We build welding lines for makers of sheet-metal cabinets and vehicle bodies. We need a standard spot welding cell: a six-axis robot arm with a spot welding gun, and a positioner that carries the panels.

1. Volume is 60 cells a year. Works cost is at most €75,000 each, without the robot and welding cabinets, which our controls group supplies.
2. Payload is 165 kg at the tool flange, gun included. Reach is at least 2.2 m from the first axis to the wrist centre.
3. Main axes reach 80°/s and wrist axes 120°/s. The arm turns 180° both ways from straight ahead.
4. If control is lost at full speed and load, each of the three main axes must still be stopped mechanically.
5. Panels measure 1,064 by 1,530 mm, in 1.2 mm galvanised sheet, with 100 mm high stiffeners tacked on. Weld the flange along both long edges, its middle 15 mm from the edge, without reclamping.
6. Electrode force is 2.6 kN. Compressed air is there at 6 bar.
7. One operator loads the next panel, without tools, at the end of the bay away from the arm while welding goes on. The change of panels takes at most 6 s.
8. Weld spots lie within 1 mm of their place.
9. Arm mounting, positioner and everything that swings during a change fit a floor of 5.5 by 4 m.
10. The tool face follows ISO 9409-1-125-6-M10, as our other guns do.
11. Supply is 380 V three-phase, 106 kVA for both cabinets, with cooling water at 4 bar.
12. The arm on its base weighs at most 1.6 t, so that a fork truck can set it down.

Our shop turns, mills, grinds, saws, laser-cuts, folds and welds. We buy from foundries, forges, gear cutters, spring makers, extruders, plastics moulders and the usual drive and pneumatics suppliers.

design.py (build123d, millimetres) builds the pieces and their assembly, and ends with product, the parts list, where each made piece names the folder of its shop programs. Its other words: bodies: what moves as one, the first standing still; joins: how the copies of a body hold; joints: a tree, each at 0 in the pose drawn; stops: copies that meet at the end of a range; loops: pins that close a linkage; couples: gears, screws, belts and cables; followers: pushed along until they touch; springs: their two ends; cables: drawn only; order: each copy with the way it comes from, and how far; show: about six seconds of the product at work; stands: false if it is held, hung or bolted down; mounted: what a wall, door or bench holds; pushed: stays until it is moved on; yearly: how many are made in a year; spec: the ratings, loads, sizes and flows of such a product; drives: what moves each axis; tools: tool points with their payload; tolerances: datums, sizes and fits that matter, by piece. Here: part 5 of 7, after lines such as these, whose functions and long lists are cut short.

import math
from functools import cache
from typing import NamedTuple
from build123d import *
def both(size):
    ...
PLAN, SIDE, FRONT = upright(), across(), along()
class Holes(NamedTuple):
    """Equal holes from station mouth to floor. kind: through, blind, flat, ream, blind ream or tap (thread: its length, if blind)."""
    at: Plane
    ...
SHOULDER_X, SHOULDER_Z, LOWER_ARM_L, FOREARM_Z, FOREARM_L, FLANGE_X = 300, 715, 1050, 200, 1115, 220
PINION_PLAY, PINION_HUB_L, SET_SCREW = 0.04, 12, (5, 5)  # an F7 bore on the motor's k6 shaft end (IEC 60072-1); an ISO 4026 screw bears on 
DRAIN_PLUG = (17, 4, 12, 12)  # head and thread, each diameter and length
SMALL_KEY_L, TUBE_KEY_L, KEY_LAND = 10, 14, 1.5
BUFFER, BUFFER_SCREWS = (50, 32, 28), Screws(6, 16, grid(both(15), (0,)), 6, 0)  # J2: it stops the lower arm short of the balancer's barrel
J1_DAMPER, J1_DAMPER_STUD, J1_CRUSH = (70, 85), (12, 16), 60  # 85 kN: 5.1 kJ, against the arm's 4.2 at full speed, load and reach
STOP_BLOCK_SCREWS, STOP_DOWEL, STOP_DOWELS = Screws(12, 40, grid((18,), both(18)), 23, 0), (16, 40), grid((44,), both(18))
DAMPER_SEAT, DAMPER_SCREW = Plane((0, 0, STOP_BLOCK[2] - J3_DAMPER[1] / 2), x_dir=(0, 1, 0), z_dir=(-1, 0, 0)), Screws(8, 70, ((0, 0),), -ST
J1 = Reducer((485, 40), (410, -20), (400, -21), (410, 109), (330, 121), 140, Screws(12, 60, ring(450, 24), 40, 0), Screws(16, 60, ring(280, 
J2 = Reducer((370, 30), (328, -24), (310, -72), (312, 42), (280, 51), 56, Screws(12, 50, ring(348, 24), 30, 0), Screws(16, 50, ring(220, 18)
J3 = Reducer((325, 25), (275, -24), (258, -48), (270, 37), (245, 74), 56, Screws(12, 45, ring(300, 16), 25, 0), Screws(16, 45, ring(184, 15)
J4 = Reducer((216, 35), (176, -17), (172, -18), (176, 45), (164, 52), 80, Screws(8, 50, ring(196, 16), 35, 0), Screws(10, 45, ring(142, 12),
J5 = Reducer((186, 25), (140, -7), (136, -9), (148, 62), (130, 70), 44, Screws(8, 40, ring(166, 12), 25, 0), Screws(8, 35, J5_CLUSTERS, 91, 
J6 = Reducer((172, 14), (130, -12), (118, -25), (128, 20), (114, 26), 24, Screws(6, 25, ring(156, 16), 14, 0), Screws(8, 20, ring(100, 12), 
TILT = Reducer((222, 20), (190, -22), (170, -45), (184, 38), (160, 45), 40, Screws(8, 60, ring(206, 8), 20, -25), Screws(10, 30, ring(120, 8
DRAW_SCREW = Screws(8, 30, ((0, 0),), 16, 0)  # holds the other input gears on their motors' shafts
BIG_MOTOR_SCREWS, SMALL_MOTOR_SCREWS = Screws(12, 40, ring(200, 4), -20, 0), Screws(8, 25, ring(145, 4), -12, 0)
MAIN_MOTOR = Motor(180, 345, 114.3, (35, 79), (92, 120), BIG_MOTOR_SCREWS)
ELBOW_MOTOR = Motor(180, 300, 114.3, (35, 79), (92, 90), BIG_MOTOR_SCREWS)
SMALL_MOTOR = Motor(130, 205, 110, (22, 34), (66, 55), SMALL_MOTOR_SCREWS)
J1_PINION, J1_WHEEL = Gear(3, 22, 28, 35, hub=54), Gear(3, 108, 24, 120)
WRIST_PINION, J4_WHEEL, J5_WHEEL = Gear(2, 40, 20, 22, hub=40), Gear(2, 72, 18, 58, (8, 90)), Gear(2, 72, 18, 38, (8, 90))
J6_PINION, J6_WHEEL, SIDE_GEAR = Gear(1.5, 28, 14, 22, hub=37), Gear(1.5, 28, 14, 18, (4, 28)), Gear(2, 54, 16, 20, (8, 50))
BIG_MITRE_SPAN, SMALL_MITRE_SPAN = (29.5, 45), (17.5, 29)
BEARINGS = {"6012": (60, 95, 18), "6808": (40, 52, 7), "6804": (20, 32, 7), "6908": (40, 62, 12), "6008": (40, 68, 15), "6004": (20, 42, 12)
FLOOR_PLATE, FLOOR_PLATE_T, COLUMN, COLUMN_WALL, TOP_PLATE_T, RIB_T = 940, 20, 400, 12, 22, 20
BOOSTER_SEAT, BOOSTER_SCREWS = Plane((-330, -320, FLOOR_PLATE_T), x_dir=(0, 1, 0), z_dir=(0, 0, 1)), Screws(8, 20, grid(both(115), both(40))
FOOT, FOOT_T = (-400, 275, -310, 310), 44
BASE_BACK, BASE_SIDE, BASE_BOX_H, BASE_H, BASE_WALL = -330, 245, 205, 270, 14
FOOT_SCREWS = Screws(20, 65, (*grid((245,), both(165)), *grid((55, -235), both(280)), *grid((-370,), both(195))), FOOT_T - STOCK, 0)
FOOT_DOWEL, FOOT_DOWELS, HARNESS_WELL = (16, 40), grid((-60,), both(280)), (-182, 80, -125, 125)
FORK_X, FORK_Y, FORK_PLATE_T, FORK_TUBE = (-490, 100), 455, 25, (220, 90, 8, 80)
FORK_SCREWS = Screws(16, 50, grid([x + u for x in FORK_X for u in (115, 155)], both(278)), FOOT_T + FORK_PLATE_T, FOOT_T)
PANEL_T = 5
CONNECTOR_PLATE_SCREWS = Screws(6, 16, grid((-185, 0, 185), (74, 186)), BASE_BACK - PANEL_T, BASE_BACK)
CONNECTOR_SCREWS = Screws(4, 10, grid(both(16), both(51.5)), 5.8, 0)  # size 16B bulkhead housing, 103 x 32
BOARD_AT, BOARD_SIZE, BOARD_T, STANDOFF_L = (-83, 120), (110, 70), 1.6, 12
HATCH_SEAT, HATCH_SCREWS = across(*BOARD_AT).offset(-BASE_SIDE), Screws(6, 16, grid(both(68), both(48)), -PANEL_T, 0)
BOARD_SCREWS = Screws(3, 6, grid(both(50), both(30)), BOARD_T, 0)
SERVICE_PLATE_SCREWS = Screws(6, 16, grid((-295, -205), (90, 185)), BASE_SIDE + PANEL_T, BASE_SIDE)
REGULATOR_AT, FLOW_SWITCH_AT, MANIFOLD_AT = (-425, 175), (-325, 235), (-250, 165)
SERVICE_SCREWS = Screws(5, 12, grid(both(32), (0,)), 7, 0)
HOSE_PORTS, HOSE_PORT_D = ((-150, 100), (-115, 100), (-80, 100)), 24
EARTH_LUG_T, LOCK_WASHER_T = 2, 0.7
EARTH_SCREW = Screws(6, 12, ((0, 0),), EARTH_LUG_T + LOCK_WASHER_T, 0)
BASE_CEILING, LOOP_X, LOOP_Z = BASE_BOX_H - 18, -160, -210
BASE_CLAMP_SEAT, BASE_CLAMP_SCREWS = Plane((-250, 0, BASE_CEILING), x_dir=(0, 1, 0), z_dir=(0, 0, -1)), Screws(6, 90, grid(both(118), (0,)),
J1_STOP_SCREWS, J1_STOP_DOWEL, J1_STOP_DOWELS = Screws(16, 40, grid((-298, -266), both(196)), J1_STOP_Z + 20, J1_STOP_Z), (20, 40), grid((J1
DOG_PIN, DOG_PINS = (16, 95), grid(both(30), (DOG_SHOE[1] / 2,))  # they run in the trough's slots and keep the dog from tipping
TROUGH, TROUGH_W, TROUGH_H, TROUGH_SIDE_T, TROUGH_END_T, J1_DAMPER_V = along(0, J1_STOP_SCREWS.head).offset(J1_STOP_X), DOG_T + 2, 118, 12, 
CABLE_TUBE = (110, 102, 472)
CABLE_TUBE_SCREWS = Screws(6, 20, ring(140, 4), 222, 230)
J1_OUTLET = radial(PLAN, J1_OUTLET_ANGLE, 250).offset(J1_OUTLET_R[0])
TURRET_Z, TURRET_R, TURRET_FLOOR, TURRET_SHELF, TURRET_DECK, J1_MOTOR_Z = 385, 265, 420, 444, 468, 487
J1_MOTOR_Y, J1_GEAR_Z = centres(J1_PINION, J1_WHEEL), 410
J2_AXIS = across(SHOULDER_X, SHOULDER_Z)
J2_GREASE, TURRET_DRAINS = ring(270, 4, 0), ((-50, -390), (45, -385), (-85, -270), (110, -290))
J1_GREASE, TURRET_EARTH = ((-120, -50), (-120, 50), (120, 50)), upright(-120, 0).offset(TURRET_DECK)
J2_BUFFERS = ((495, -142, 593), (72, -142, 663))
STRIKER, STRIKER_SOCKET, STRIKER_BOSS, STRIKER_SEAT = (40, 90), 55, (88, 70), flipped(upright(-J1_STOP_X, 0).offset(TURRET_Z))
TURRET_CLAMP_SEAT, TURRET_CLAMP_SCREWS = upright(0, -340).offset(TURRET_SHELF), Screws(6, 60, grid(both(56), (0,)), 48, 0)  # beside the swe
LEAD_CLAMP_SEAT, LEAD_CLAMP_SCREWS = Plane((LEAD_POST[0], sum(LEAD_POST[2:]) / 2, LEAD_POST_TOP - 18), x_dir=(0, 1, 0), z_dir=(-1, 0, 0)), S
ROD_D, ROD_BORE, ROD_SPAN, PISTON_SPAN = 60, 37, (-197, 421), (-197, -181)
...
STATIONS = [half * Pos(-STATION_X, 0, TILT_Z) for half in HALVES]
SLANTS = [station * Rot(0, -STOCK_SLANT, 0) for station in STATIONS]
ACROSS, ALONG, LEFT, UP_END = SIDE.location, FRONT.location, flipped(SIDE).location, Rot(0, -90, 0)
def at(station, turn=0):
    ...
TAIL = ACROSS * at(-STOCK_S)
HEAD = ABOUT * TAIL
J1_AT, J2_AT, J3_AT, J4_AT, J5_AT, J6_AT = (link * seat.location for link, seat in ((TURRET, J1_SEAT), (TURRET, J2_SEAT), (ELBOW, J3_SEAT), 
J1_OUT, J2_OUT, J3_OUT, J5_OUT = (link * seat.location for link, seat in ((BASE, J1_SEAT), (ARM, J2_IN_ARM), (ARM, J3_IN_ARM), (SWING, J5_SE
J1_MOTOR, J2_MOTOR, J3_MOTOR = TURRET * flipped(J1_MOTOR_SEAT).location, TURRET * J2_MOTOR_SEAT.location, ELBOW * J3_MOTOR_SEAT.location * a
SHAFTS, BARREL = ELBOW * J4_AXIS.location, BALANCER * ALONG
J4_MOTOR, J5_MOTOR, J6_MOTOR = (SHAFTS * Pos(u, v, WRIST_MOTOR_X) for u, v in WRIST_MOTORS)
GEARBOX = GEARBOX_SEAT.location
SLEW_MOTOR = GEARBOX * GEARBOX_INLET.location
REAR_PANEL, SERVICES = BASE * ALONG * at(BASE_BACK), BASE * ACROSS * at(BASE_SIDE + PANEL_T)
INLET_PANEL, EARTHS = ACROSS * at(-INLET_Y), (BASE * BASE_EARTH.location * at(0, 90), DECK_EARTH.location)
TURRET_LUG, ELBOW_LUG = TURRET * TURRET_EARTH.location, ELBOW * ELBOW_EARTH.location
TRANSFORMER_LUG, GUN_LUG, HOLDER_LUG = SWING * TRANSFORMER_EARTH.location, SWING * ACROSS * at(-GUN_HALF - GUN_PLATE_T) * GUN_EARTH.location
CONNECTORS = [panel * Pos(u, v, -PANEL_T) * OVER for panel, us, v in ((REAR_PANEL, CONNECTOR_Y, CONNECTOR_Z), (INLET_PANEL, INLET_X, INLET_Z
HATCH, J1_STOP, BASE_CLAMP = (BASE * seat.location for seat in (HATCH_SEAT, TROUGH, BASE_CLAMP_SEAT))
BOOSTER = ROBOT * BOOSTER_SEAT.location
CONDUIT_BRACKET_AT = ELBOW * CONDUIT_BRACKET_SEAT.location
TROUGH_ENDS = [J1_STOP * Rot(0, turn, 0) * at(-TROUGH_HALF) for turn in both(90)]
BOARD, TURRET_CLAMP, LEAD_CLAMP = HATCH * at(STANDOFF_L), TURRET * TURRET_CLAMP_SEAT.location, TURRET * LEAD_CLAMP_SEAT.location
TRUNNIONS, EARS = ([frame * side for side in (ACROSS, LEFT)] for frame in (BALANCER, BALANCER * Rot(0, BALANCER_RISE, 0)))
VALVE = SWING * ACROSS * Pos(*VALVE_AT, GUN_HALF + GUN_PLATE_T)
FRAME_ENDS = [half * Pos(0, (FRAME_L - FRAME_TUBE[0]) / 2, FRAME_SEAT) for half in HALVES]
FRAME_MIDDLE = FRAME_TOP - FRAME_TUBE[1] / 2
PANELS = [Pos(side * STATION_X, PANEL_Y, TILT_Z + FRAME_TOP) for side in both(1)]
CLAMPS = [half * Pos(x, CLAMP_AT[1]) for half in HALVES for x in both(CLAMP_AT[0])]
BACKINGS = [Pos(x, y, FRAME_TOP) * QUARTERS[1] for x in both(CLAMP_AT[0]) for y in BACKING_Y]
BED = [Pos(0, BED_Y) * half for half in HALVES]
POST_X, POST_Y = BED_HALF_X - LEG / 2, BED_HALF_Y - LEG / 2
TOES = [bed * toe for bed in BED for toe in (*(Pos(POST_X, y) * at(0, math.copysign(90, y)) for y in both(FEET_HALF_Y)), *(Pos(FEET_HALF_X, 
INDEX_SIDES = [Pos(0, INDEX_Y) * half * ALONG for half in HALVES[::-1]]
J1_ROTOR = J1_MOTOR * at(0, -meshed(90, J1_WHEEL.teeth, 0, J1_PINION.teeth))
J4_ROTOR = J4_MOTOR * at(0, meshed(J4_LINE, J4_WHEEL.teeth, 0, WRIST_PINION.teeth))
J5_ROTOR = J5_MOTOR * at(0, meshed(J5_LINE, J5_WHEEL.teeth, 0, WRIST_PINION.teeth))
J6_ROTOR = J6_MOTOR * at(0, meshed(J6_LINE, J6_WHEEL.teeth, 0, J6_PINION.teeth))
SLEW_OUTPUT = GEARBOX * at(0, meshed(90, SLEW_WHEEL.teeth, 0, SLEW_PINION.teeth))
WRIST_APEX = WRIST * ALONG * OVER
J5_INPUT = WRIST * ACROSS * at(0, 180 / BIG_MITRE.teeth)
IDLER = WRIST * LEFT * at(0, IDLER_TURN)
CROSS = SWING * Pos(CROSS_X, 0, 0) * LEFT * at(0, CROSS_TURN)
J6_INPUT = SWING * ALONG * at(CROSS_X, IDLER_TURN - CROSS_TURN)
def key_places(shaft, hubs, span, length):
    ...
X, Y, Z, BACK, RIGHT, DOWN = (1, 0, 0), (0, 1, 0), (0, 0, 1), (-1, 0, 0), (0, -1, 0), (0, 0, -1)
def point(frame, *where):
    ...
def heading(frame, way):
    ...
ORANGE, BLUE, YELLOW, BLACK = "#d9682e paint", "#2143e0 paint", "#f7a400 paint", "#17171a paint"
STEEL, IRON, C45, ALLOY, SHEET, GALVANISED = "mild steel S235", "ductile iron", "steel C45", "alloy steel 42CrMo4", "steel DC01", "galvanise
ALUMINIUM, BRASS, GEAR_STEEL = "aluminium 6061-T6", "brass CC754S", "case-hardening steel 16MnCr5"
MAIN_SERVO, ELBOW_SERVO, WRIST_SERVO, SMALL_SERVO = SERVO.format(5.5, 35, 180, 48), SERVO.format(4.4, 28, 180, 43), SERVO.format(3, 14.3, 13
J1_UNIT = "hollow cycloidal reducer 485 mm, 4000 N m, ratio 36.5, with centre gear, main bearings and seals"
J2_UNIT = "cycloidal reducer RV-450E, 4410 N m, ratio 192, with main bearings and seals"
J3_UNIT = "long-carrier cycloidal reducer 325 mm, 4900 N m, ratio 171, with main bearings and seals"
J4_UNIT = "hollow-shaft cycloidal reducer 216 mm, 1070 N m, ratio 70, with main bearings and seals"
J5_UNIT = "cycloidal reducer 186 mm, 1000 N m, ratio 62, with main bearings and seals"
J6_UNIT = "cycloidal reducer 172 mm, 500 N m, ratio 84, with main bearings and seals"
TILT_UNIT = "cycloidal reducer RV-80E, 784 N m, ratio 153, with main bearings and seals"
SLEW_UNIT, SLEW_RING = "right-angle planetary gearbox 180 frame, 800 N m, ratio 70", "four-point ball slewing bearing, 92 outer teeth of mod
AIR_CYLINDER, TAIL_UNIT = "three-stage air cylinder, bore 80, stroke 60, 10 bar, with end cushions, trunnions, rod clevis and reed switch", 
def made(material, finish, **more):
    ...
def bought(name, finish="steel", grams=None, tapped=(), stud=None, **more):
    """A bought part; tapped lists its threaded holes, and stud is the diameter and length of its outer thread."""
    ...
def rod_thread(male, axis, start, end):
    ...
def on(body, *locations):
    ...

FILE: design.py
def stocks(body, *locations):
    """The same copies on the slanted stocks of both stations."""
    return [(body.format(k), slant * location) for k, slant in enumerate(SLANTS, 1) for location in locations]


def frames(*locations, origins=STATIONS):
    return [(f"frame {k}", origin * location) for k, origin in enumerate(origins, 1) for location in locations]


def jaws(*locations):
    return [(body, jaw * location) for body, jaw in (("gun", JAW * OVER), ("moving arm", LEVER)) for location in locations]


def far(screws):
    """The same pattern, driven from the other side."""
    return screws._replace(head=-screws.head, face=-screws.face)


HOLDER_SEATS = [JAW * place * OVER for screws in (HOLDER_SCREWS, far(HOLDER_SCREWS)) for place in screws.places(SIDE)]
STOP_BLOCKS = on("elbow", *(ELBOW * seat.location for seat in J3_STOPS))
EARTH_LUGS = on("floor", *EARTHS) + on("turret", TURRET_LUG) + on("elbow", ELBOW_LUG) + on("gun", TRANSFORMER_LUG, GUN_LUG, HOLDER_LUG)
PIECES = {
    "Floor plate": (made(STEEL, BLUE), on("floor", ROBOT)),
    "Column": (made(STEEL, BLUE), on("floor", ROBOT * at(FLOOR_PLATE_T) * UP_END)),
    "Column rib": (made(STEEL, BLUE), on("floor", *(ROBOT * turn * Pos(COLUMN / 2, 0, FLOOR_PLATE_T) * ACROSS for turn in QUARTERS))),
    "Top plate": (made(STEEL, BLUE), on("floor", BASE)),
    "Base": (made(IRON, BLACK), on("floor", BASE)),
    "Fork bracket": (made(STEEL, BLACK), on("floor", *(BASE * Pos(x, 0, FOOT_T) * side for x in FORK_X for side in (at(FORK_PLATE_T) * OVER, WORLD)))),
    "Fork pocket": (made(STEEL, BLACK), on("floor", *(BASE * Pos(x, y, FOOT_T + FORK_PLATE_T + FORK_TUBE[1] / 2) for x in FORK_X for y in both(FORK_Y)))),
    "Connector plate": (made(STEEL, BLACK), on("floor", REAR_PANEL)),
    "Foot dowel": (bought("ISO2338 16x40"), on("floor", *(BASE * Pos(*p, -FOOT_DOWEL[1] / 2) for p in FOOT_DOWELS))),
    "Connector": (bought("heavy-duty bulkhead power inlet connector, size 16B, for four modules, keyed", "grey paint", 360), on("floor", *CONNECTORS)),
    "Battery hatch": (made(STEEL, BLACK), on("floor", HATCH)),
    "Battery board": (made("FR4", "green"), on("floor", BOARD)),
    "Board standoff": (
        bought("hexagon standoff M3 x 12, male-female", "brass", 3, [Holes(PLAN, ((0, 0),), 3, STANDOFF_L, 0, "tap", 7)], (3, PANEL_T)),
        on("floor", *(BOARD * Pos(*p, -STANDOFF_L) for p in BOARD_SCREWS.points))),
    "Service plate": (made(STEEL, BLACK), on("floor", SERVICES)),
    "Air regulator": (bought("air filter regulator G3/8, 10 bar, with gauge", "grey plastic", 600), on("floor", SERVICES * Pos(*REGULATOR_AT))),
    "Air booster": (bought("air-driven pressure booster 2:1, G3/8, set to 8 bar, with inlet filter and silencer", "aluminium", 3900), on("floor", BOOSTER)),
    "Flow switch": (bought("water flow switch 24 V, G1/2, with tee and union", "white plastic", 500), on("floor", SERVICES * Pos(*FLOW_SWITCH_AT))),
    "Water manifold": (bought("two-way water manifold G1/2", "aluminium", 700), on("floor", SERVICES * Pos(*MANIFOLD_AT))),
    "Cable tube": (made(C45, "blackened steel"), on("floor", BASE)),
    "Tube liner": (bought("rubber edge grommet 92 x 102", "black rubber", 60, material="rubber NBR"), on("floor", BASE * at(CABLE_TUBE[2]), BASE * at(CABLE_TUBE_SCREWS.head) * OVER)),
    "Harness clamp": (bought("split multi-cable clamp block with twelve inserts", "black plastic", 550, material="PA6"), on("floor", BASE_CLAMP)),
    "Turret harness clamp": (bought("split multi-cable clamp block with ten inserts", "black plastic", 150, material="PA6"), on("turret", TURRET_CLAMP)),
    "Motor lead clamp": (bought("split multi-cable clamp block with five inserts", "black plastic", 80, material="PA6"), on("turret", LEAD_CLAMP)),
    "J1 stop foot": (made(STEEL, BLACK), on("floor", BASE)),
    "J1 stop plate": (made(STEEL, BLACK), on("floor", J1_STOP * at(TROUGH_W / 2), J1_STOP * at(-TROUGH_W / 2 - TROUGH_SIDE_T))),
    "J1 stop end": (made(STEEL, BLACK), on("floor", *TROUGH_ENDS)),
    "J1 stop dowel": (bought("ISO2338 20x40"), on("floor", *(BASE * Pos(*p, BASE_CEILING) for p in J1_STOP_DOWELS))),
    "J1 damper": (
        bought("aluminium honeycomb crash damper 70 x 85, 85 kN over 60 mm, with steel face and M12 stud", BLACK, 450, stud=J1_DAMPER_STUD), on("floor", *(end * Pos(0, J1_DAMPER_V) for end in TROUGH_ENDS))),
    "J1 stop dog": (made("structural steel S355", "blackened steel"), on("J1 dog", J1_STOP)),
    "Dog pin": (bought("ISO2338 16x95"), on("J1 dog", *(J1_STOP * Pos(*p, -DOG_PIN[1] / 2) for p in DOG_PINS))),
    "J1 striker pin": (bought("hardened pull dowel ISO 8735 40 x 90, with air flat", grams=870), on("turret", TURRET * STRIKER_SEAT.location * at(-STRIKER_SOCKET))),
    "Stop block": (made(STEEL, ORANGE), STOP_BLOCKS),
    "Stop dowel": (bought("ISO2338 16x40"), [(body, block * Pos(*p, -STOP_DOWEL[1] / 2)) for body, block in STOP_BLOCKS for p in STOP_DOWELS]),
    "J3 damper": (
        bought("aluminium honeycomb crash damper 64 x 32 x 70, 46 kN over 50 mm, with steel face and tapped back", ORANGE, 280, [DAMPER_SCREW.tapped()]),
        [(body, block * DAMPER_SEAT.location) for body, block in STOP_BLOCKS]),
    "Hose grommet": (bought("rubber grommet 16 x 24", "black rubber", 6, material="rubber NBR"), on("floor", *(BASE * ACROSS * Pos(*p, BASE_SIDE) for p in HOSE_PORTS))),
    "Earth lug": (bought("earth ring terminal M6, 16 mm2", "zinc steel", 6), EARTH_LUGS),
    "Earth washer": (bought("serrated lock washer DIN 6798 M6", "zinc steel"), [(body, lug * at(EARTH_LUG_T)) for body, lug in EARTH_LUGS]),
    "J1 reducer case": (bought(J1_UNIT, "dark grey paint", 52000), on("turret", J1_AT)),
    "J1 reducer carrier": (bought(J1_UNIT, "steel", 72000, [J1.carrier_screws.tapped()]), on("floor", J1_OUT)),
    "J1 centre gear": (bought(J1_UNIT, "steel", 14000), on("J1 centre gear", TURRET * at(J1_GEAR_Z))),
    "Turret": (made(IRON, ORANGE), on("turret", TURRET)),
    "Cable tube seal": (bought("radial shaft seal 110 x 130 x 12", "black rubber", 60, material="rubber NBR"), on("turret", TURRET * at(441))),
    "Main motor": (bought(MAIN_SERVO, BLACK, 23000), on("turret", J1_MOTOR * ABOUT, J2_MOTOR)),
    "Main rotor": (bought(MAIN_SERVO, "steel", 8500, shaft_end(MAIN_MOTOR)), on("J1 rotor", J1_ROTOR) + on("J2 rotor", J2_MOTOR)),
    "J1 pinion": (made(GEAR_STEEL, "steel"), on("J1 rotor", J1_ROTOR * at(MAIN_MOTOR.shaft[1] - J1_PINION.width))),
    "J2 reducer case": (bought(J2_UNIT, ORANGE, 24000), on("turret", J2_AT)),
    "J2 reducer carrier": (bought(J2_UNIT, "steel", 42000, [J2.carrier_screws.tapped()]), on("lower arm", J2_OUT)),
    "J2 input gear": (bought(J2_UNIT, "steel", 4000), on("J2 rotor", J2_AT)),
    "Stop buffer": (
        bought("steel honeycomb crash damper 50 x 32 x 28, 250 kN over 16 mm, 4000 J, on a steel back", BLACK, 125),
        on("turret", *(TURRET * Pos(*p) for p in J2_BUFFERS))),
    "Grease plug": (
        bought("sealing plug M6", "zinc steel", 5, stud=(6, 8)),
        on("turret", *(TURRET * J2_AXIS.location * Pos(*p, -10) * OVER for p in J2_GREASE), *(TURRET * Pos(*p, TURRET_DECK) for p in J1_GREASE))
        + on("elbow", *(ELBOW * ACROSS * Pos(*p, s) * OVER for p, s in zip(J3_GREASE[1:], (73, J3_MOTOR_S + 4, J3_MOTOR_S + 4))), ELBOW * Pos(*GEAR_ROOM_PLUG))
        + on("swing", *(SWING * ACROSS * Pos(*p, SIDE_CASE_RIM - PANEL_T) * OVER for p in SIDE_LID_PLUGS), J5_OUT * at(J5_COVER_PROFILE[-1][1]))
        + on("elbow", *(SHAFTS * port.offset(J4.flange[0] / 2).location for port in J4_GREASE)) + stocks("beam", *(HEAD * port.offset(113).location for port in TILT_GREASE))
        + on("swing", *(SWING * port.location for port, _ in J6_GREASE))),
    "Drain plug": (bought("sealing plug M12", "zinc steel", 16, stud=DRAIN_PLUG[2:]), on("floor", BASE * J1_OUTLET.location) + on("elbow", ELBOW * GEAR_ROOM_DRAIN.location)),
    "Lower arm": (made(IRON, ORANGE), on("lower arm", ARM)),
    "Balancer barrel": (made(STEEL, ORANGE), on("balancer", BARREL)),
    "Trunnion boss": (made(STEEL, ORANGE), on("balancer", *TRUNNIONS)),
    "Front cap": (made(STEEL, ORANGE), on("balancer", BARREL)),
    "Rear cap": (made(STEEL, ORANGE), on("balancer", BARREL)),
    "Guide tube": (made("structural steel S355", "steel"), on("balancer", BARREL)),
    "Vent plug": (bought("vented rubber plug 27", "black rubber", 10, material="rubber NBR"), on("balancer", BARREL * at(GUIDE_TUBE[2]) * OVER)),
    "Rod guide": (made("phosphor bronze", "bronze"), on("balancer", BARREL)),

    "Outer spring": (made("spring steel", "blackened steel"), on("balancer", BARREL * at(SPRING_SEATS[OUTER_SPRING][0]))),
    "Middle spring": (made("spring steel", "blackened steel"), on("balancer", BARREL * at(SPRING_SEATS[MIDDLE_SPRING][0]))),
    "Inner spring": (made("spring steel", "blackened steel"), on("balancer", BARREL * at(SPRING_SEATS[INNER_SPRING][0]))),
    "Pull rod": (made("structural steel S355", "chrome", threads=[rod_thread(True, PLAN, CLEVIS_START + ROD_RELIEF[1], ROD_SPAN[1])]), on("pull rod", BARREL)),
    "Piston": (made(STEEL, "steel"), on("pull rod", BARREL)),
    "Rod bush": (bought("graphite-plugged bronze bush ISO 4379 36 x 42 x 30", "bronze", 90, material="phosphor bronze"), on("pull rod", BARREL * at(ROD_SPAN[0]))),
    "Clevis": (made(IRON, ORANGE, threads=[rod_thread(False, CLEVIS_AXIS, CLEVIS_START, CLEVIS_START + CLEVIS_SOCKET[0])]), on("pull rod", CLEVIS)),
    "Eye pin": (made(ALLOY, ORANGE), on("pull rod", CLEVIS * ACROSS)),
    "Trunnion pin": (made(ALLOY, ORANGE), on("turret", *EARS)),
    "Balancer bush": (
        bought("graphite-plugged bronze bush ISO 4379 40 x 46 x 20", "bronze", 70, material="phosphor bronze"),
        on("balancer", *(t * at(BOSS_SPAN[1] - BUSH[2]) for t in TRUNNIONS)) + on("lower arm", CLEVIS * ACROSS, CLEVIS * LEFT)),
    "Elbow housing": (made(IRON, ORANGE), on("elbow", ELBOW)),
    "J3 reducer case": (bought(J3_UNIT, ORANGE, 14000), on("elbow", J3_AT)),
    "J3 reducer carrier": (bought(J3_UNIT, "steel", 39000, [J3.carrier_screws.tapped()]), on("lower arm", J3_OUT)),
    "J3 input gear": (bought(J3_UNIT, "steel", 2200), on("J3 rotor", J3_AT * at(0, -90))),
    "Elbow motor": (bought(ELBOW_SERVO, BLACK, 19000), on("elbow", J3_MOTOR)),
    "Elbow rotor": (bought(ELBOW_SERVO, "steel", 7000, shaft_end(ELBOW_MOTOR)), on("J3 rotor", J3_MOTOR)),
    "Elbow cover": (made(STEEL, ORANGE), on("elbow", ELBOW * ALONG * at(ELBOW_FRONT))),
    "Hose fitting": (
        bought("nickel-plated brass push-in fitting M12, with sealant on its thread", "nickel", 25, stud=(12, 9)),
        on("elbow", ELBOW * ALONG * Pos(*ELBOW_FITTINGS[0], ELBOW_FRONT + PANEL_T)) + jaws(*(Pos(x, 0, z) for x, z in WATER_PORTS))),
    "Signal socket": (
        bought("circular signal connector, 12 pins, M12 bulkhead, with plug", "nickel", 80, stud=(12, PANEL_T)),
        on("elbow", ELBOW * ALONG * Pos(*ELBOW_FITTINGS[1], ELBOW_FRONT + PANEL_T))),
    "Spare socket": (
        bought("circular connector, M12 bulkhead, with dust cap", "black plastic", 40, stud=(12, PANEL_T)),
        on("elbow", ELBOW * ALONG * Pos(*ELBOW_FITTINGS[2], ELBOW_FRONT + PANEL_T))),
    "Conduit bracket": (made(STEEL, BLACK), on("elbow", CONDUIT_BRACKET_AT)),
    "Motor plate": (made(STEEL, ORANGE), on("elbow", SHAFTS)),
    "Motor plate dowel": (bought("ISO2338 8x24"), on("elbow", *(SHAFTS * Pos(*p, GEAR_FACE - 12) for p in MOTOR_PLATE_DOWELS))),
    "Wrist motor": (bought(WRIST_SERVO, BLACK, 9500), on("elbow", J4_MOTOR, J5_MOTOR) + on("floor", SLEW_MOTOR)),
    "Wrist rotor": (bought(WRIST_SERVO, "steel", 3000), on("J4 rotor", J4_ROTOR) + on("J5 rotor", J5_ROTOR) + on("exchange rotor", SLEW_MOTOR)),
    "Small motor": (bought(SMALL_SERVO, BLACK, 7500), on("elbow", J6_MOTOR * at(0, 90)) + stocks("beam", HEAD * at(TILT_MOTOR_S))),
    "Small rotor": (bought(SMALL_SERVO, "steel", 2200, shaft_end(SMALL_MOTOR)), on("J6 rotor", J6_ROTOR) + stocks("tilt rotor {}", HEAD * at(TILT_MOTOR_S))),
    "Wrist pinion": (made(GEAR_STEEL, "steel"), on("J4 rotor", J4_ROTOR * at(J4_SHAFT[0] - 1 - WRIST_MOTOR_X)) + on("J5 rotor", J5_ROTOR * at(J5_SHAFT[0] - 1 - WRIST_MOTOR_X))),
    "J6 pinion": (made(GEAR_STEEL, "steel"), on("J6 rotor", J6_ROTOR * at(J6_SHAFT[0] - WRIST_MOTOR_X))),
    "J4 wheel": (made(GEAR_STEEL, "steel"), on("J4 shaft", SHAFTS * at(J4_SHAFT[0]))),
    "J5 wheel": (made(GEAR_STEEL, "steel"), on("J5 shaft", SHAFTS * at(J5_SHAFT[0]))),
    "J6 wheel": (made(GEAR_STEEL, "steel"), on("J6 shaft", SHAFTS * at(J6_SHAFT[0]))),
    "J4 shaft": (made(ALLOY, "steel"), on("J4 shaft", SHAFTS)),
    "J5 shaft": (made(ALLOY, "steel"), on("J5 shaft", SHAFTS)),
    "J6 shaft": (made(ALLOY, "steel"), on("J6 shaft", SHAFTS)),
    "Tube key": (
        bought("parallel key DIN 6885 8 x 5 x 14", "steel", 5),
        on("J4 shaft", *key_places(SHAFTS, J4_HUBS, J4_SHAFT, TUBE_KEY_L)) + on("J5 shaft", *key_places(SHAFTS, J5_HUBS, J5_SHAFT, TUBE_KEY_L))),
    "Small key": (
        bought("parallel key DIN 6885 6 x 4 x 10", "steel", 2),
        on("J6 shaft", *key_places(SHAFTS, J6_HUBS, J6_SHAFT, SMALL_KEY_L))
        + on("J6 idler", *key_places(IDLER, CROSS_HUBS, CROSS_SPAN, SMALL_KEY_L))
        + on("J6 cross shaft", *key_places(CROSS, CROSS_HUBS, CROSS_SPAN, SMALL_KEY_L))),
    "Shaft seal": (bought("radial shaft seal 60 x 80 x 8", "black rubber", 25, material="rubber NBR"), on("elbow", SHAFTS * at(J4_SEAL_X), SHAFTS * at(J4_FRONT_SEAL_X))),
    "Bearing 6012 inner ring": (bought("deep groove ball bearing 6012", "steel", 168), on("J4 shaft", SHAFTS * at(J4_BEARING_X))),
    "Bearing 6012 outer ring": (bought("deep groove ball bearing 6012", "steel", 252), on("elbow", SHAFTS * at(J4_BEARING_X))),
    "Bearing 6808 inner ring": (bought("deep groove ball bearing 6808 C3", "steel", 13), on("J5 shaft", SHAFTS * at(J5_TAIL_X))),
    "Bearing 6808 outer ring": (bought("deep groove ball bearing 6808 C3", "steel", 20), on("J4 shaft", SHAFTS * at(J5_TAIL_X))),
    "Bearing 6804 inner ring": (bought("deep groove ball bearing 6804 C3", "steel", 7), on("J6 shaft", SHAFTS * at(J6_TAIL_X), SHAFTS * at(J6_NOSE_X))),
    "Bearing 6804 outer ring": (bought("deep groove ball bearing 6804 C3", "steel", 11), on("J5 shaft", SHAFTS * at(J6_TAIL_X), SHAFTS * at(J6_NOSE_X))),
    "Bearing 6008 inner ring": (bought("deep groove ball bearing 6008", "steel", 76), on("J5 shaft", SHAFTS * at(J5_FIXED_X))),
    "Bearing 6008 outer ring": (bought("deep groove ball bearing 6008", "steel", 114), on("wrist", SHAFTS * at(J5_FIXED_X))),
    "Bearing 6908 inner ring": (bought("deep groove ball bearing 6908", "steel", 44), on("J5 shaft", SHAFTS * at(J5_NOSE_X))),
    "Bearing 6908 outer ring": (bought("deep groove ball bearing 6908", "steel", 66), on("wrist", SHAFTS * at(J5_NOSE_X))),
    "Bearing 6004 inner ring": (
        bought("BEARING 6004", "steel", 28),
        on("J6 idler", *(IDLER * at(s) for s in CROSS_BEARINGS)) + on("J6 cross shaft", *(CROSS * at(s) for s in CROSS_BEARINGS))),
    "Bearing 6004 outer ring": (bought("BEARING 6004", "steel", 42), on("wrist", *(IDLER * at(s) for s in CROSS_BEARINGS)) + on("swing", *(CROSS * at(s) for s in CROSS_BEARINGS))),
    "Bearing 6912 inner ring": (bought("deep groove ball bearing 6912", "steel", 76), on("wrist", IDLER * at(-SUPPORT_BEARING_S))),
    "Bearing 6912 outer ring": (bought("deep groove ball bearing 6912", "steel", 114), on("swing", IDLER * at(-SUPPORT_BEARING_S))),
    "Forearm": (made(IRON, ORANGE), on("elbow", SHAFTS)),
    "Forearm wrap": (bought("self-adhesive rubber chafe tape, 2 thick", "black rubber", 180, material="rubber"), on("elbow", SHAFTS * at(SLEEVE_SPAN[0]))),
    "J4 reducer case": (bought(J4_UNIT, ORANGE, 6000), on("elbow", J4_AT)),
    "J4 reducer carrier": (bought(J4_UNIT, "steel", 9500, [J4.carrier_screws.tapped()]), on("wrist", J4_AT)),
    "J4 input gear": (bought(J4_UNIT, "steel", 1400), on("J4 shaft", J4_AT)),
    "Wrist body": (made(IRON, ORANGE), on("wrist", WRIST)),
    "J5 mitre gear": (bought("case-hardened straight mitre gear, module 2.5, 28 teeth", "steel", 230), on("J5 shaft", WRIST_APEX) + on("J5 input", J5_INPUT)),
    "J6 mitre gear": (
        bought("case-hardened straight mitre gear, module 2, 22 teeth", "steel", 70),
        on("J6 shaft", WRIST_APEX) + on("J6 idler", IDLER) + on("J6 cross shaft", CROSS) + on("J6 input", J6_INPUT)),
    "J5 tail seal": (bought("radial shaft seal 40 x 52 x 5", "black rubber", 8, material="rubber NBR"), on("J4 shaft", SHAFTS * at(J5_TAIL_X - TAIL_SEAL_GAP) * OVER)),
    "J6 tail seal": (bought("radial shaft seal 20 x 32 x 5", "black rubber", 5, material="rubber NBR"), on("J5 shaft", SHAFTS * at(J6_TAIL_X - TAIL_SEAL_GAP) * OVER)),
    "Bearing spacer": (made(C45, "steel"), on("J5 shaft", WRIST * ALONG)),
    "J5 mitre spacer": (bought("ground spacer ring 40 x 46 x 15", "steel", 47), on("J5 shaft", WRIST_APEX * at(BIG_MITRE_SPAN[1]))),
    "J6 mitre spacer": (bought("ground spacer ring 20 x 26 x 13", "steel", 22), on("J6 idler", IDLER * at(SMALL_MITRE_SPAN[1])) + on("J6 cross shaft", CROSS * at(SMALL_MITRE_SPAN[1]))),
    "J6 mitre shim": (bought("shim ring 20 x 23 x 0.5", "steel", 0.4), on("J6 shaft", WRIST_APEX * at(SMALL_MITRE_SPAN[1]))),
    "Neck circlip": (bought("circlip DIN 472 68 x 2.5", "blackened steel", 16), on("wrist", WRIST_APEX * at(-J5_BEARINGS_X[0]))),
    "Idler circlip": (bought("circlip DIN 472 42 x 1.75", "blackened steel", 5), on("wrist", IDLER * at(CROSS_BEARINGS[1] + BEARINGS["6004"][2]))),
    "Side case seal": (bought("V-ring seal VA 100", "black rubber", 12, material="rubber NBR"), on("wrist", IDLER * at(-SIDE_CASE_FACE - V_RING[1]))),
    "J5 reducer case": (bought(J5_UNIT, "dark grey paint", 4000), on("wrist", J5_AT)),
    "J5 reducer carrier": (bought(J5_UNIT, "steel", 7000, [J5.carrier_screws.tapped()]), on("swing", J5_OUT)),
    "J5 input gear": (bought(J5_UNIT, "steel", 1200), on("J5 input", J5_INPUT * at(J5_FACE))),
    "Swing housing": (made(IRON, ORANGE), on("swing", SWING)),
    "J5 cover": (made(C45, ORANGE), on("swing", J5_OUT)),
    "J5 cover dowel": (bought("ISO2338 8x24", ORANGE), on("swing", *(J5_OUT * Pos(*p, J5_COVER_SCREWS.head - J5_COVER_DOWEL[1]) for p in J5_COVER_DOWELS))),
    "Cross shaft": (made(ALLOY, "steel"), on("J6 idler", IDLER) + on("J6 cross shaft", CROSS)),
    "Side gear": (made(GEAR_STEEL, "steel"), on("J6 idler", IDLER * at(CROSS_END - SIDE_GEAR.width)) + on("J6 cross shaft", CROSS * at(CROSS_END - SIDE_GEAR.width))),
    "Side case": (made(IRON, ORANGE), on("swing", SWING)),
    "Side lid": (made(STEEL, ORANGE), on("swing", SWING * ACROSS * at(SIDE_CASE_RIM))),
    "J6 reducer case": (bought(J6_UNIT, "blackened steel", 2300), on("swing", J6_AT)),
    "J6 reducer carrier": (bought(J6_UNIT, "steel", 3400, [J6.carrier_screws.tapped()]), on("gun", J6_AT)),
    "J6 input gear": (bought(J6_UNIT, "steel", 250), on("J6 input", J6_INPUT * at(J6_FACE - CROSS_X))),
    "Tool flange": (made(ALLOY, "blackened steel"), on("gun", J6_AT)),
    "Tool dowel": (bought("ISO2338 10x45"), on("gun", SWING * ALONG * Pos(*TOOL_PIN[0], FLANGE_X - 14))),
    "Gun adapter": (made(ALUMINIUM, "aluminium"), on("gun", SWING * ALONG)),
    "Bracket head": (made(STEEL, BLACK), on("gun", SWING * ALONG)),
    "Bracket cheek": (made(STEEL, BLACK), on("gun", *(SWING * ACROSS * at(s) for s in (FORK_HALF, -BRACKET_SCREWS.head)))),
    "Bracket shim": (made(SHEET, "blackened steel"), on("gun", *(SWING * ACROSS * at(s) for s in (BRACKET_SCREWS.face, -FORK_HALF)))),
    "Bracket dowel": (bought("ISO2338 12x24", "blackened steel"), on("gun", *(SWING * ACROSS * Pos(*p) * side * at(BRACKET_SCREWS.head - BRACKET_DOWEL[1]) for side in (WORLD, OVER) for p in BRACKET_DOWELS))),
    "Gun plate": (made(STEEL, BLACK), on("gun", *(SWING * ACROSS * at(s) for s in (GUN_HALF, -GUN_HALF - GUN_PLATE_T)))),
    "Transformer": (
        bought("water-cooled MFDC welding transformer with rectifier and thermal switch, 75 kVA, 500 V, 1000 Hz", "light grey paint", 23000,
               [TRANSFORMER_SCREWS.tapped(SIDE), far(TRANSFORMER_SCREWS).tapped(SIDE), EARTH_SCREW.tapped(TRANSFORMER_EARTH)]),
        on("gun", SWING)),
    "Solenoid valve": (bought("5/2 solenoid valve 24 V 3 W, G1/4, 10 bar", "brass", 350), on("gun", VALVE)),
    "Gun cylinder": (bought(AIR_CYLINDER, "aluminium", 3800, [CYLINDER_PORTS]), on("cylinder", CYLINDER)),
    "Speed controller": (bought("brass elbow fitting with throttle screw, M10, for 10 hose", "brass", 45, stud=(10, 7)), on("cylinder", *(CYLINDER * Pos(*p, CYLINDER_PORTS.mouth) for p in CYLINDER_PORTS.points))),
    "Cylinder bush": (
        bought("graphite-plugged bronze bush ISO 4379 20 x 24 x 12", "bronze", 14, material="phosphor bronze"),
        on("gun", *(SWING * ACROSS * Pos(*CYLINDER_PIVOT) * side * at(GUN_HALF) for side in (WORLD, OVER)))),
    "Eye bush": (
        bought("insulating self-lubricating composite flanged bush 16 x 20 x 12", "grey plastic", 3, material="phenolic laminate"),
        on("moving arm", *(LEVER * ACROSS * Pos(*ROD_EYE) * side for side in (WORLD, OVER)))),
    "Cylinder rod": (bought(AIR_CYLINDER, "chrome", 2200), on("cylinder rod", CYLINDER)),
    "Clevis pin": (bought("hardened clevis pin 16 x 53 with head and groove", "steel", 95), on("cylinder rod", CYLINDER * Pos(ROD_REACH, 0, 0) * ACROSS)),
    "Clevis circlip": (bought("circlip DIN 471 16 x 1", "blackened steel", 1), on("cylinder rod", CYLINDER * Pos(ROD_REACH, 0, 0) * ACROSS)),
    "Pivot cheek": (made(ALUMINIUM, "aluminium"), on("gun", *(JAW * ACROSS * at(s) for s in (GUN_HALF - CHEEK_T, -GUN_HALF)))),
    "Insulator": (made("phenolic laminate", "brown plastic"), on("gun", *(JAW * ACROSS * at(s) for s in (HOLDER_HALF, -HOLDER_HALF - INSULATION_T)))),
    "Insulating sleeve": (
        bought("laminate flanged insulating sleeve 12 x 16 x 37", "light grey plastic", 7, material="phenolic laminate"),
        on("gun", *(seat * at(HOLDER_WASHER[2]) for seat in HOLDER_SEATS))),
    "Holder washer": (bought("heavy steel washer DIN 7349 13 x 30 x 6", "zinc steel", 27), on("gun", *HOLDER_SEATS)),
    "Test stud": (bought("measuring stud M8 with cap", "black plastic", 25, stud=(8, 9)), on("gun", JAW * Pos(*TEST_STUD.points[0], TEST_STUD.mouth) * OVER)),
    "Fixed holder": (made(BRASS, "brass"), on("gun", JAW)),
    "Moving holder": (made(BRASS, "brass"), on("moving arm", LEVER)),
    "Pivot bush": (bought("insulating flanged plain bush 30 x 36 x 38", "grey plastic", 25, material="phenolic laminate"), on("moving arm", LEVER * ACROSS, LEVER * LEFT)),
    "Pivot shaft": (made(ALLOY, "blackened steel"), on("gun", JAW * ACROSS)),
    "Pivot cap": (made(STEEL, "blackened steel"), on("gun", JAW * ACROSS, JAW * LEFT)),
    "Electrode arm": (made("copper CuCr1Zr", "copper"), on("gun", JAW * OVER) + on("moving arm", LEVER)),
    "Arm seal": (bought("ORING 18x3", "black rubber", material="rubber NBR"), jaws(Pos(ARM_START - ARM_SEAL_ROOM / 2, 0, ARM_V) * ALONG)),
    "Water tube": (bought("PTFE tube 6 x 4", "white plastic", 16, flexible=True), jaws(WORLD)),
    "Shank": (made("copper CuCr1Zr", "copper"), on("gun", JAW * OVER * ARM_TIP) + on("moving arm", LEVER * ARM_TIP)),
    "Electrode cap": (
        bought("electrode cap 16 x 20 with ISO 5821 taper, CuCrZr, cone nose, 6 face angled 18 degrees", "copper", 17, material="copper"),
        on("gun", JAW * OVER * ARM_TIP * at(SHANK_L)) + on("moving arm", LEVER * ARM_TIP * at(SHANK_L))),
    "Shunt lug": (
        bought("pressed end of a flexible copper shunt, 600 mm2", "copper", 160, material="copper"),
        on("gun", JAW * FIXED_TERMINAL.location) + on("moving arm", LEVER * MOVING_TERMINAL.location)),
    "Long foot": (made(STEEL, BLUE), on("floor", *(bed * Pos(POST_X, 0, LEG_Z) * QUARTERS[1] * ACROSS for bed in BED))),
    "Cross tube": (made(STEEL, BLUE), on("floor", *(bed * Pos(0, POST_Y, LEG_Z) * ACROSS for bed in BED))),
    "Short foot": (made(STEEL, BLUE), on("floor", *(bed * Pos(0, y, LEG_Z) * ACROSS for bed in BED for y in both(POST_Y)))),
    "Post": (made(STEEL, BLUE), on("floor", *(bed * Pos(POST_X, y) * UP_END for bed in BED for y in both(POST_Y)))),
    "Foot rib": (
        made(STEEL, BLUE),
        on("floor", *(bed * Pos(POST_X, y) * at(LEG_TOP, turn) * Pos(LEG / 2, 0) * ACROSS for bed in BED for y in both(POST_Y) for turn in (0, math.copysign(90, y))))),
    "Foot pad": (made(STEEL, BLUE), on("floor", *TOES)),
    "Foot cap": (made(STEEL, BLUE), on("floor", *(toe * Pos(-48, 0, LEG_Z) * ALONG for toe in TOES))),
    "Deck plate": (made(STEEL, BLUE), on("floor", WORLD)),
    "Index post": (made(STEEL, BLUE), on("floor", Pos(0, INDEX_Y) * ACROSS)),
    "Index nut": (bought("ISO4032 M12", "zinc steel"), on("floor", *(side * Pos(0, INDEX_Z, INDEX_BOLT.face) for side in INDEX_SIDES))),
    "Index dog": (made(STEEL, BLUE), on("beam", *(Pos(0, y) * ACROSS for y in (INDEX_Y, -INDEX_Y)))),
    "Slewing bearing inner ring": (bought(SLEW_RING, "blackened steel", 28000), on("floor", WORLD)),
    "Slewing bearing gear ring": (bought(SLEW_RING, "blackened steel", 44000, [SLEW_OUTER_SCREWS.tapped()]), on("beam", WORLD)),
    "Exchange gearbox": (bought(SLEW_UNIT, BLACK, 38000, [SMALL_MOTOR_SCREWS.tapped(GEARBOX_INLET)]), on("floor", GEARBOX)),
    "Gearbox output": (bought(SLEW_UNIT, "steel", 3000), on("exchange pinion", SLEW_OUTPUT)),
    "Gearbox input": (bought(SLEW_UNIT, "steel", 500), on("exchange rotor", SLEW_MOTOR)),
    "Slew pinion": (made(GEAR_STEEL, "steel"), on("exchange pinion", SLEW_OUTPUT * at(DECK_T + 10))),
    "Pinion guard": (made(SHEET, BLUE), on("floor", at(SLEW_Z))),
    "Pinion guard end": (made(SHEET, BLUE), on("floor", at(SLEW_Z) * ACROSS * at(-PINION_GUARD[3] - COVER_T))),
    "Positioner panel": (made(STEEL, BLUE), on("floor", INLET_PANEL)),
    "Table plate": (made(STEEL, BLUE), on("beam", WORLD)),
    "Spine": (made(STEEL, BLUE), on("beam", at(BEAM_Z + BEAM_H / 2, 90) * ACROSS)),
    "Spine cable clamp": (bought("split rubber multi-cable clamp 50 x 30", "black rubber", 50, material="rubber NBR"), on("beam", at(BEAM_Z - 12), at(BEAM_Z + BEAM_H - 18))),
    "Table rib": (made(STEEL, BLUE), on("beam", *(half * Pos(BEAM_W / 2, y, BEAM_Z) * ACROSS for half in HALVES for y in both(90)))),
    "Beam": (made(STEEL, BLUE), on("beam", *(half * Pos(0, -BEAM_Y, BEAM_Z + BEAM_H / 2) * ACROSS for half in HALVES))),
    "Beam web": (made(STEEL, BLUE), on("beam", *(half * ABOUT * Pos(0, BEAM_Y, z) for half in HALVES for z in (BEAM_Z + BEAM_H, BEAM_Z - WEB_T)))),
    "Stub": (made(STEEL, BLUE), stocks("beam", *(Plane((STUB_U, y, 0), x_dir=(0, 0, 1), z_dir=(0, 1, 0)).location for y in both(BEAM_Y)))),
    "Stub rib": (made(STEEL, BLUE), stocks("beam", Pos(STUB_U + BEAM_H / 2 - WEB_T - BEAM_WALL, -BEAM_Y - BEAM_W / 2, MOUNT_V) * ALONG)),
    "Head mount": (made(STEEL, BLUE), stocks("beam", WORLD)),
    "Tail mount": (made(STEEL, BLUE), stocks("beam", WORLD)),
    "Headstock": (made(STEEL, BLUE), stocks("beam", HEAD)),
    "Tailstock": (made(STEEL, BLUE), stocks("beam", TAIL)),
    "Tilt adapter": (made(C45, "blackened steel"), stocks("beam", HEAD)),
    "Tilt reducer case": (bought(TILT_UNIT, "blackened steel", 5000), stocks("beam", HEAD)),
    "Tilt reducer carrier": (bought(TILT_UNIT, "steel", 8000, [TILT.carrier_screws.tapped()]), frames(HEAD)),
    "Tilt input gear": (bought(TILT_UNIT, "steel", 800), stocks("tilt rotor {}", HEAD)),
    "Tail bearing housing": (bought(TAIL_UNIT, "dark grey paint", 1900), stocks("beam", TAIL * at(-STOCK_T) * OVER)),
    "Tail bearing inner ring": (bought(TAIL_UNIT, "steel", 500), frames(TAIL * at(-28) * OVER)),
    "Tail spindle": (made(C45, "blackened steel"), frames(TAIL)),
    "Head cover": (made(SHEET, BLUE), stocks("beam", QUARTERS[3])),
    "Head cover side": (made(SHEET, BLUE), stocks("beam", ALONG * at(HEAD_COVER_SCREWS.face), ALONG * at(-HEAD_COVER[0]))),
    "Tail cover": (made(SHEET, BLUE), stocks("beam", WORLD)),
    "Tail cover end": (made(SHEET, BLUE), stocks("beam", ACROSS * at(-TAIL_COVER[3]))),
    "Faceplate": (made(STEEL, BLACK), frames(TAIL, HEAD)),
    "Ledge": (made(STEEL, BLACK), frames(*FRAME_ENDS)),
    "Frame pad": (made(STEEL, YELLOW), frames(*FRAME_ENDS)),
    "Frame end": (made(STEEL, YELLOW), frames(*(end * at(FRAME_MIDDLE - FRAME_SEAT) for end in FRAME_ENDS))),
    "Frame side": (made(STEEL, YELLOW), frames(*(turn * Pos(0, (FRAME_W - FRAME_TUBE[0]) / 2, FRAME_MIDDLE) for turn in QUARTERS[1::2]))),
    "Locator": (made(STEEL, BLACK), frames(*CLAMPS, origins=PANELS)),
    "Backing bar": (made("copper", "copper"), frames(*BACKINGS)),
    "Locating pin": (bought("ISO2338 8x20"), frames(*(clamp * Pos(*LOCATING_PIN_AT) for clamp in CLAMPS[::2]), origins=PANELS)),
    "Panel clamp": (made(STEEL, "zinc steel"), frames(*CLAMPS, origins=PANELS)),
    "Cam lever": (bought("eccentric quick-clamping lever, 80 long, 4 kN, with thrust plate and M8 stud", BLACK, 75, stud=(CLAMP_STUD.d, CLAMP_STUD.length)),
                  frames(*(clamp * at(CLAMP_STUD.head) for clamp in CLAMPS), origins=PANELS)),
    "Workpiece": (bought("the customer's workpiece: sheet panel with three stiffeners", "zinc steel", material=GALVANISED, prop=True), frames(at(LOCATOR_T), origins=PANELS)),
}
DARK, BRIGHT = "blackened steel", "zinc steel"
PIECES["Pinion set screw"] = (
    bought("ISO4026 M{}x{}".format(*SET_SCREW), DARK),
    [(body, pinion * SET_SCREW_AXIS.offset(key_top(gear.bore) + SET_SCREW[1]).location)
     for name, gear in (("J1 pinion", J1_PINION), ("Wrist pinion", WRIST_PINION), ("J6 pinion", J6_PINION)) for body, pinion in PIECES[name][1]])
SCREWS = {
    "Foot screw": (FOOT_SCREWS, DARK, on("floor", BASE)),

    "Fork screw": (FORK_SCREWS, DARK, on("floor", BASE)),
    "Booster screw": (BOOSTER_SCREWS, DARK, on("floor", BOOSTER)),
    "Connector plate screw": (CONNECTOR_PLATE_SCREWS, DARK, on("floor", BASE * ALONG)),
    "Connector screw": (CONNECTOR_SCREWS, BRIGHT, on("floor", *CONNECTORS)),
    "Board screw": (BOARD_SCREWS, BRIGHT, on("floor", BOARD)),
    "Service plate screw": (SERVICE_PLATE_SCREWS, DARK, on("floor", BASE * ACROSS)),
    "Service screw": (SERVICE_SCREWS, BRIGHT, on("floor", *(SERVICES * Pos(*p) for p in (REGULATOR_AT, FLOW_SWITCH_AT, MANIFOLD_AT)))),
    "Cable tube screw": (CABLE_TUBE_SCREWS, DARK, on("floor", BASE)),
    "Hatch screw": (HATCH_SCREWS, DARK, on("floor", HATCH)),
    "Base clamp screw": (BASE_CLAMP_SCREWS, DARK, on("floor", BASE_CLAMP)),
    "Turret clamp screw": (TURRET_CLAMP_SCREWS, DARK, on("turret", TURRET_CLAMP)),
    "Lead clamp screw": (LEAD_CLAMP_SCREWS, DARK, on("turret", LEAD_CLAMP)),
    "J1 stop screw": (J1_STOP_SCREWS, DARK, on("floor", BASE)),
    "Damper screw": (DAMPER_SCREW, ORANGE, PIECES["J3 damper"][1]),
    "Stop block screw": (STOP_BLOCK_SCREWS, ORANGE, STOP_BLOCKS),
    "Buffer screw": (BUFFER_SCREWS, DARK, PIECES["Stop buffer"][1]),
    "J1 case screw": (J1.case_screws, DARK, on("turret", J1_AT)),
    "J1 carrier screw": (J1.carrier_screws, DARK, on("floor", J1_OUT)),
    "J2 case screw": (J2.case_screws, DARK, on("turret", J2_AT)),
    "J2 carrier screw": (J2.carrier_screws, ORANGE, on("lower arm", J2_OUT)),
    "J3 case screw": (J3.case_screws, ORANGE, on("elbow", J3_AT)),
    "J3 carrier screw": (J3.carrier_screws, ORANGE, on("lower arm", J3_OUT)),
    "J4 case screw": (J4.case_screws, ORANGE, on("elbow", J4_AT)),
    "J4 carrier screw": (J4.carrier_screws, ORANGE, on("wrist", J4_AT)),
    "J5 case screw": (J5.case_screws, DARK, on("wrist", J5_AT)),
    "J5 carrier screw": (J5.carrier_screws, ORANGE, on("swing", J5_OUT)),
    "J6 case screw": (J6.case_screws, BRIGHT, on("swing", J6_AT)),
    "J6 carrier screw": (J6.carrier_screws, DARK, on("gun", J6_AT)),
    "Large motor screw": (BIG_MOTOR_SCREWS, DARK, on("turret", J1_MOTOR, J2_MOTOR) + on("elbow", J3_MOTOR)),
    "Draw screw": (DRAW_SCREW, DARK, on("J2 rotor", J2_MOTOR * at(MAIN_MOTOR.shaft[1])) + on("J3 rotor", J3_MOTOR * at(ELBOW_MOTOR.shaft[1])) + stocks("tilt rotor {}", HEAD * at(TILT_MOTOR_S + SMALL_MOTOR.shaft[1]))),
    "Wrist motor screw": (SMALL_MOTOR_SCREWS, DARK, on("elbow", J4_MOTOR, J5_MOTOR, J6_MOTOR)),
    "Trunnion screw": (TRUNNION_SCREWS, ORANGE, on("turret", *EARS)),
    "Eye pin screw": (EYE_SCREWS, ORANGE, on("pull rod", CLEVIS * ACROSS)),
    "Rear cap screw": (REAR_CAP_SCREWS, ORANGE, on("balancer", BARREL)),
    "Rod guide screw": (GUIDE_SCREWS, ORANGE, on("balancer", BARREL)),
    "Motor plate screw": (MOTOR_PLATE_SCREWS, DARK, on("elbow", SHAFTS)),
    "Elbow cover screw": (ELBOW_COVER_SCREWS, ORANGE, on("elbow", ELBOW * ALONG)),
    "Conduit bracket screw": (CONDUIT_BRACKET_SCREWS, DARK, on("elbow", CONDUIT_BRACKET_AT)),
    "Forearm screw": (FOREARM_SCREWS, ORANGE, on("elbow", SHAFTS)),
    "J5 cover screw": (J5_COVER_SCREWS, ORANGE, on("swing", J5_OUT)),
    "Side case screw": (SIDE_CASE_SCREWS, DARK, on("swing", SWING * ACROSS)),
    "Side lid screw": (SIDE_LID_SCREWS, ORANGE, on("swing", SWING * ACROSS)),
    "Tool screw": (TOOL_SCREWS, DARK, on("gun", SWING * ALONG)),
    "Right bracket screw": (BRACKET_SCREWS, BRIGHT, on("gun", SWING * ACROSS)),
    "Left bracket screw": (far(BRACKET_SCREWS), BRIGHT, on("gun", SWING * ACROSS)),
    "Right transformer screw": (TRANSFORMER_SCREWS, DARK, on("gun", SWING * ACROSS)),
    "Left transformer screw": (far(TRANSFORMER_SCREWS), DARK, on("gun", SWING * ACROSS)),
    "Right holder bolt": (HOLDER_SCREWS, BRIGHT, on("gun", JAW * ACROSS)),
    "Left holder bolt": (far(HOLDER_SCREWS), BRIGHT, on("gun", JAW * ACROSS)),
    "Valve screw": (VALVE_SCREWS, DARK, on("gun", VALVE)),
    "Pivot screw": (PIVOT_SCREW, BRIGHT, on("gun", JAW * ACROSS, JAW * LEFT)),
    "Fixed clamp screw": (clamp_screws(-1), DARK, on("gun", JAW * ACROSS)),
    "Moving clamp screw": (clamp_screws(1), DARK, on("moving arm", LEVER * ACROSS)),
    "Shunt screw": (SHUNT_SCREW, BRIGHT, PIECES["Shunt lug"][1]),
    "Slewing inner screw": (SLEW_INNER_SCREWS, DARK, on("floor", WORLD)),
    "Slewing outer screw": (SLEW_OUTER_SCREWS, DARK, on("beam", WORLD)),
    "Earth screw": (EARTH_SCREW, BRIGHT, PIECES["Earth lug"][1]),
    "Pinion guard screw": (PINION_GUARD_SCREWS, DARK, on("floor", at(SLEW_Z))),
    "Gearbox screw": (GEARBOX_SCREWS, DARK, on("floor", GEARBOX)),
    "Index bolt": (INDEX_BOLT, DARK, on("floor", *INDEX_SIDES)),
    "Web screw": (WEB_SCREW, DARK, PIECES["Beam web"][1][::2]),
    "Exchange motor screw": (SMALL_MOTOR_SCREWS, DARK, on("floor", SLEW_MOTOR)),
    "Tilt case screw": (TILT.case_screws, DARK, stocks("beam", HEAD)),
    "Tilt motor screw": (SMALL_MOTOR_SCREWS, DARK, stocks("beam", HEAD * at(TILT_MOTOR_S))),
    "Faceplate screw": (TILT.carrier_screws, DARK, frames(TAIL, HEAD)),
    "Tail bearing screw": (TAIL_BEARING_SCREWS, DARK, PIECES["Tail bearing housing"][1]),
    "Upper cover screw": (HEAD_COVER_SCREWS, DARK, stocks("beam", ALONG)),
    "Lower cover screw": (far(HEAD_COVER_SCREWS), DARK, stocks("beam", ALONG)),
    "Tail cover screw": (TAIL_COVER_SCREWS, DARK, stocks("beam", WORLD)),
    "Ledge screw": (LEDGE_SCREWS, DARK, frames(*FRAME_ENDS)),
    "Backing screw": (BACKING_SCREWS, DARK, frames(*BACKINGS)),
}
PIECES |= {name: ({"bought": f"{screws.standard} M{screws.d}x{screws.length}", "finish": finish}, [(body, frame * place) for body, frame in where for place in screws.places()])
           for name, (screws, finish, where) in SCREWS.items()}
COPIES = {f"{name}-{k}": copy for name, (_, where) in PIECES.items() for k, copy in enumerate(where, 1)}


def places(name):
    return [location for _, location in PIECES[name][1]]


def screwed(name):
    screws = SCREWS[name][0]
    return [place * make_screw(screws.standard, screws.d, screws.length) for place in places(name)]


# ---------------------------------------------------------------- joints, joins and order
def copies(names):
    """The copies meant by "Piece, Other piece-2, Third piece-1..4"."""
    found = []
    for name in names.split(", "):
        piece, _, numbers = name.rpartition("-")
        first, _, last = numbers.partition("..") if piece else (1, 0, len(PIECES[name][1]))
        found += [f"{piece or name}-{k}" for k in range(int(first), int(last or first) + 1)]
    return found


def put(names, way=Z, travel=120, **more):
    """One step for each piece and direction among the copies; way is in each copy's own axes."""
    steps = {}
    for copy in copies(names):
        steps.setdefault((copy.rpartition("-")[0], *(round(v, 5) for v in heading(COPIES[copy][1], way))), []).append(copy)
    return [{"put": group, "from": heading(COPIES[group[0]][1], way), "travel": travel, **more} for group in steps.values()]


def each(names, way=Z, travel=120):
    return [step for copy in copies(names) for step in put(copy, way, travel)]


def lower(names, travel=300):
    return [{"put": [copy], "from": Z, "travel": travel} for copy in copies(names)]


def unit(names, way=Z, travel=200):
    return [{"put": copies(names), "from": heading(COPIES[copies(names)[0]][1], way), "travel": travel}]


def bearing(size, k, way=Z, travel=120):
    return unit(f"Bearing {size} inner ring-{k}, Bearing {size} outer ring-{k}", way, travel)


def drive(names, room=2):
    return [step for name in names.split(", ") for step in put(name, Z, SCREWS[name.partition("-")[0]][0].length + room)]


def drive_singly(names):
    """Screws round a hub, each brought in by itself."""
    return drive(", ".join(copies(names)), 14)


def group(name, steps, frame, way, travel):
    return [{"group": name, "steps": steps}, {"put": ["@" + name], "from": heading(frame, way), "travel": travel}]


def hooked(names, frame, *moves):
    """A way in round a corner; the moves run from the place outward."""
    return [{"put": copies(names), "path": [heading(frame, move) for move in moves]}]


def joined(how, *pairs):
    """Joins the copies of each pair in order; several of the first go to one of the second."""
    lists = [(copies(a), copies(b)) for a, b in pairs]
    return [[copy, b[k * len(b) // len(a)], how] for a, b in lists for k, copy in enumerate(a)]


def hinge(name, parent, child, frame, axis=Z, limits=None, pose=0, kind="hinge", **more):
    return {"name": name, "type": kind, "on": parent, "moves": child, "at": point(frame), "axis": heading(frame, axis), **({"range": [v - pose for v in limits]} if limits else {}), **more}


def couple(follows, driver, ratio, between, **more):
    return {"follows": follows, "drive": driver, "ratio": ratio, "between": copies(between), **more}


def servo(joint, parts, rated, peak, speed, **more):
    return {"joint": joint, "by": copies(parts), "rated": rated, "peak": peak, "speed": speed, "brake": True, **more}
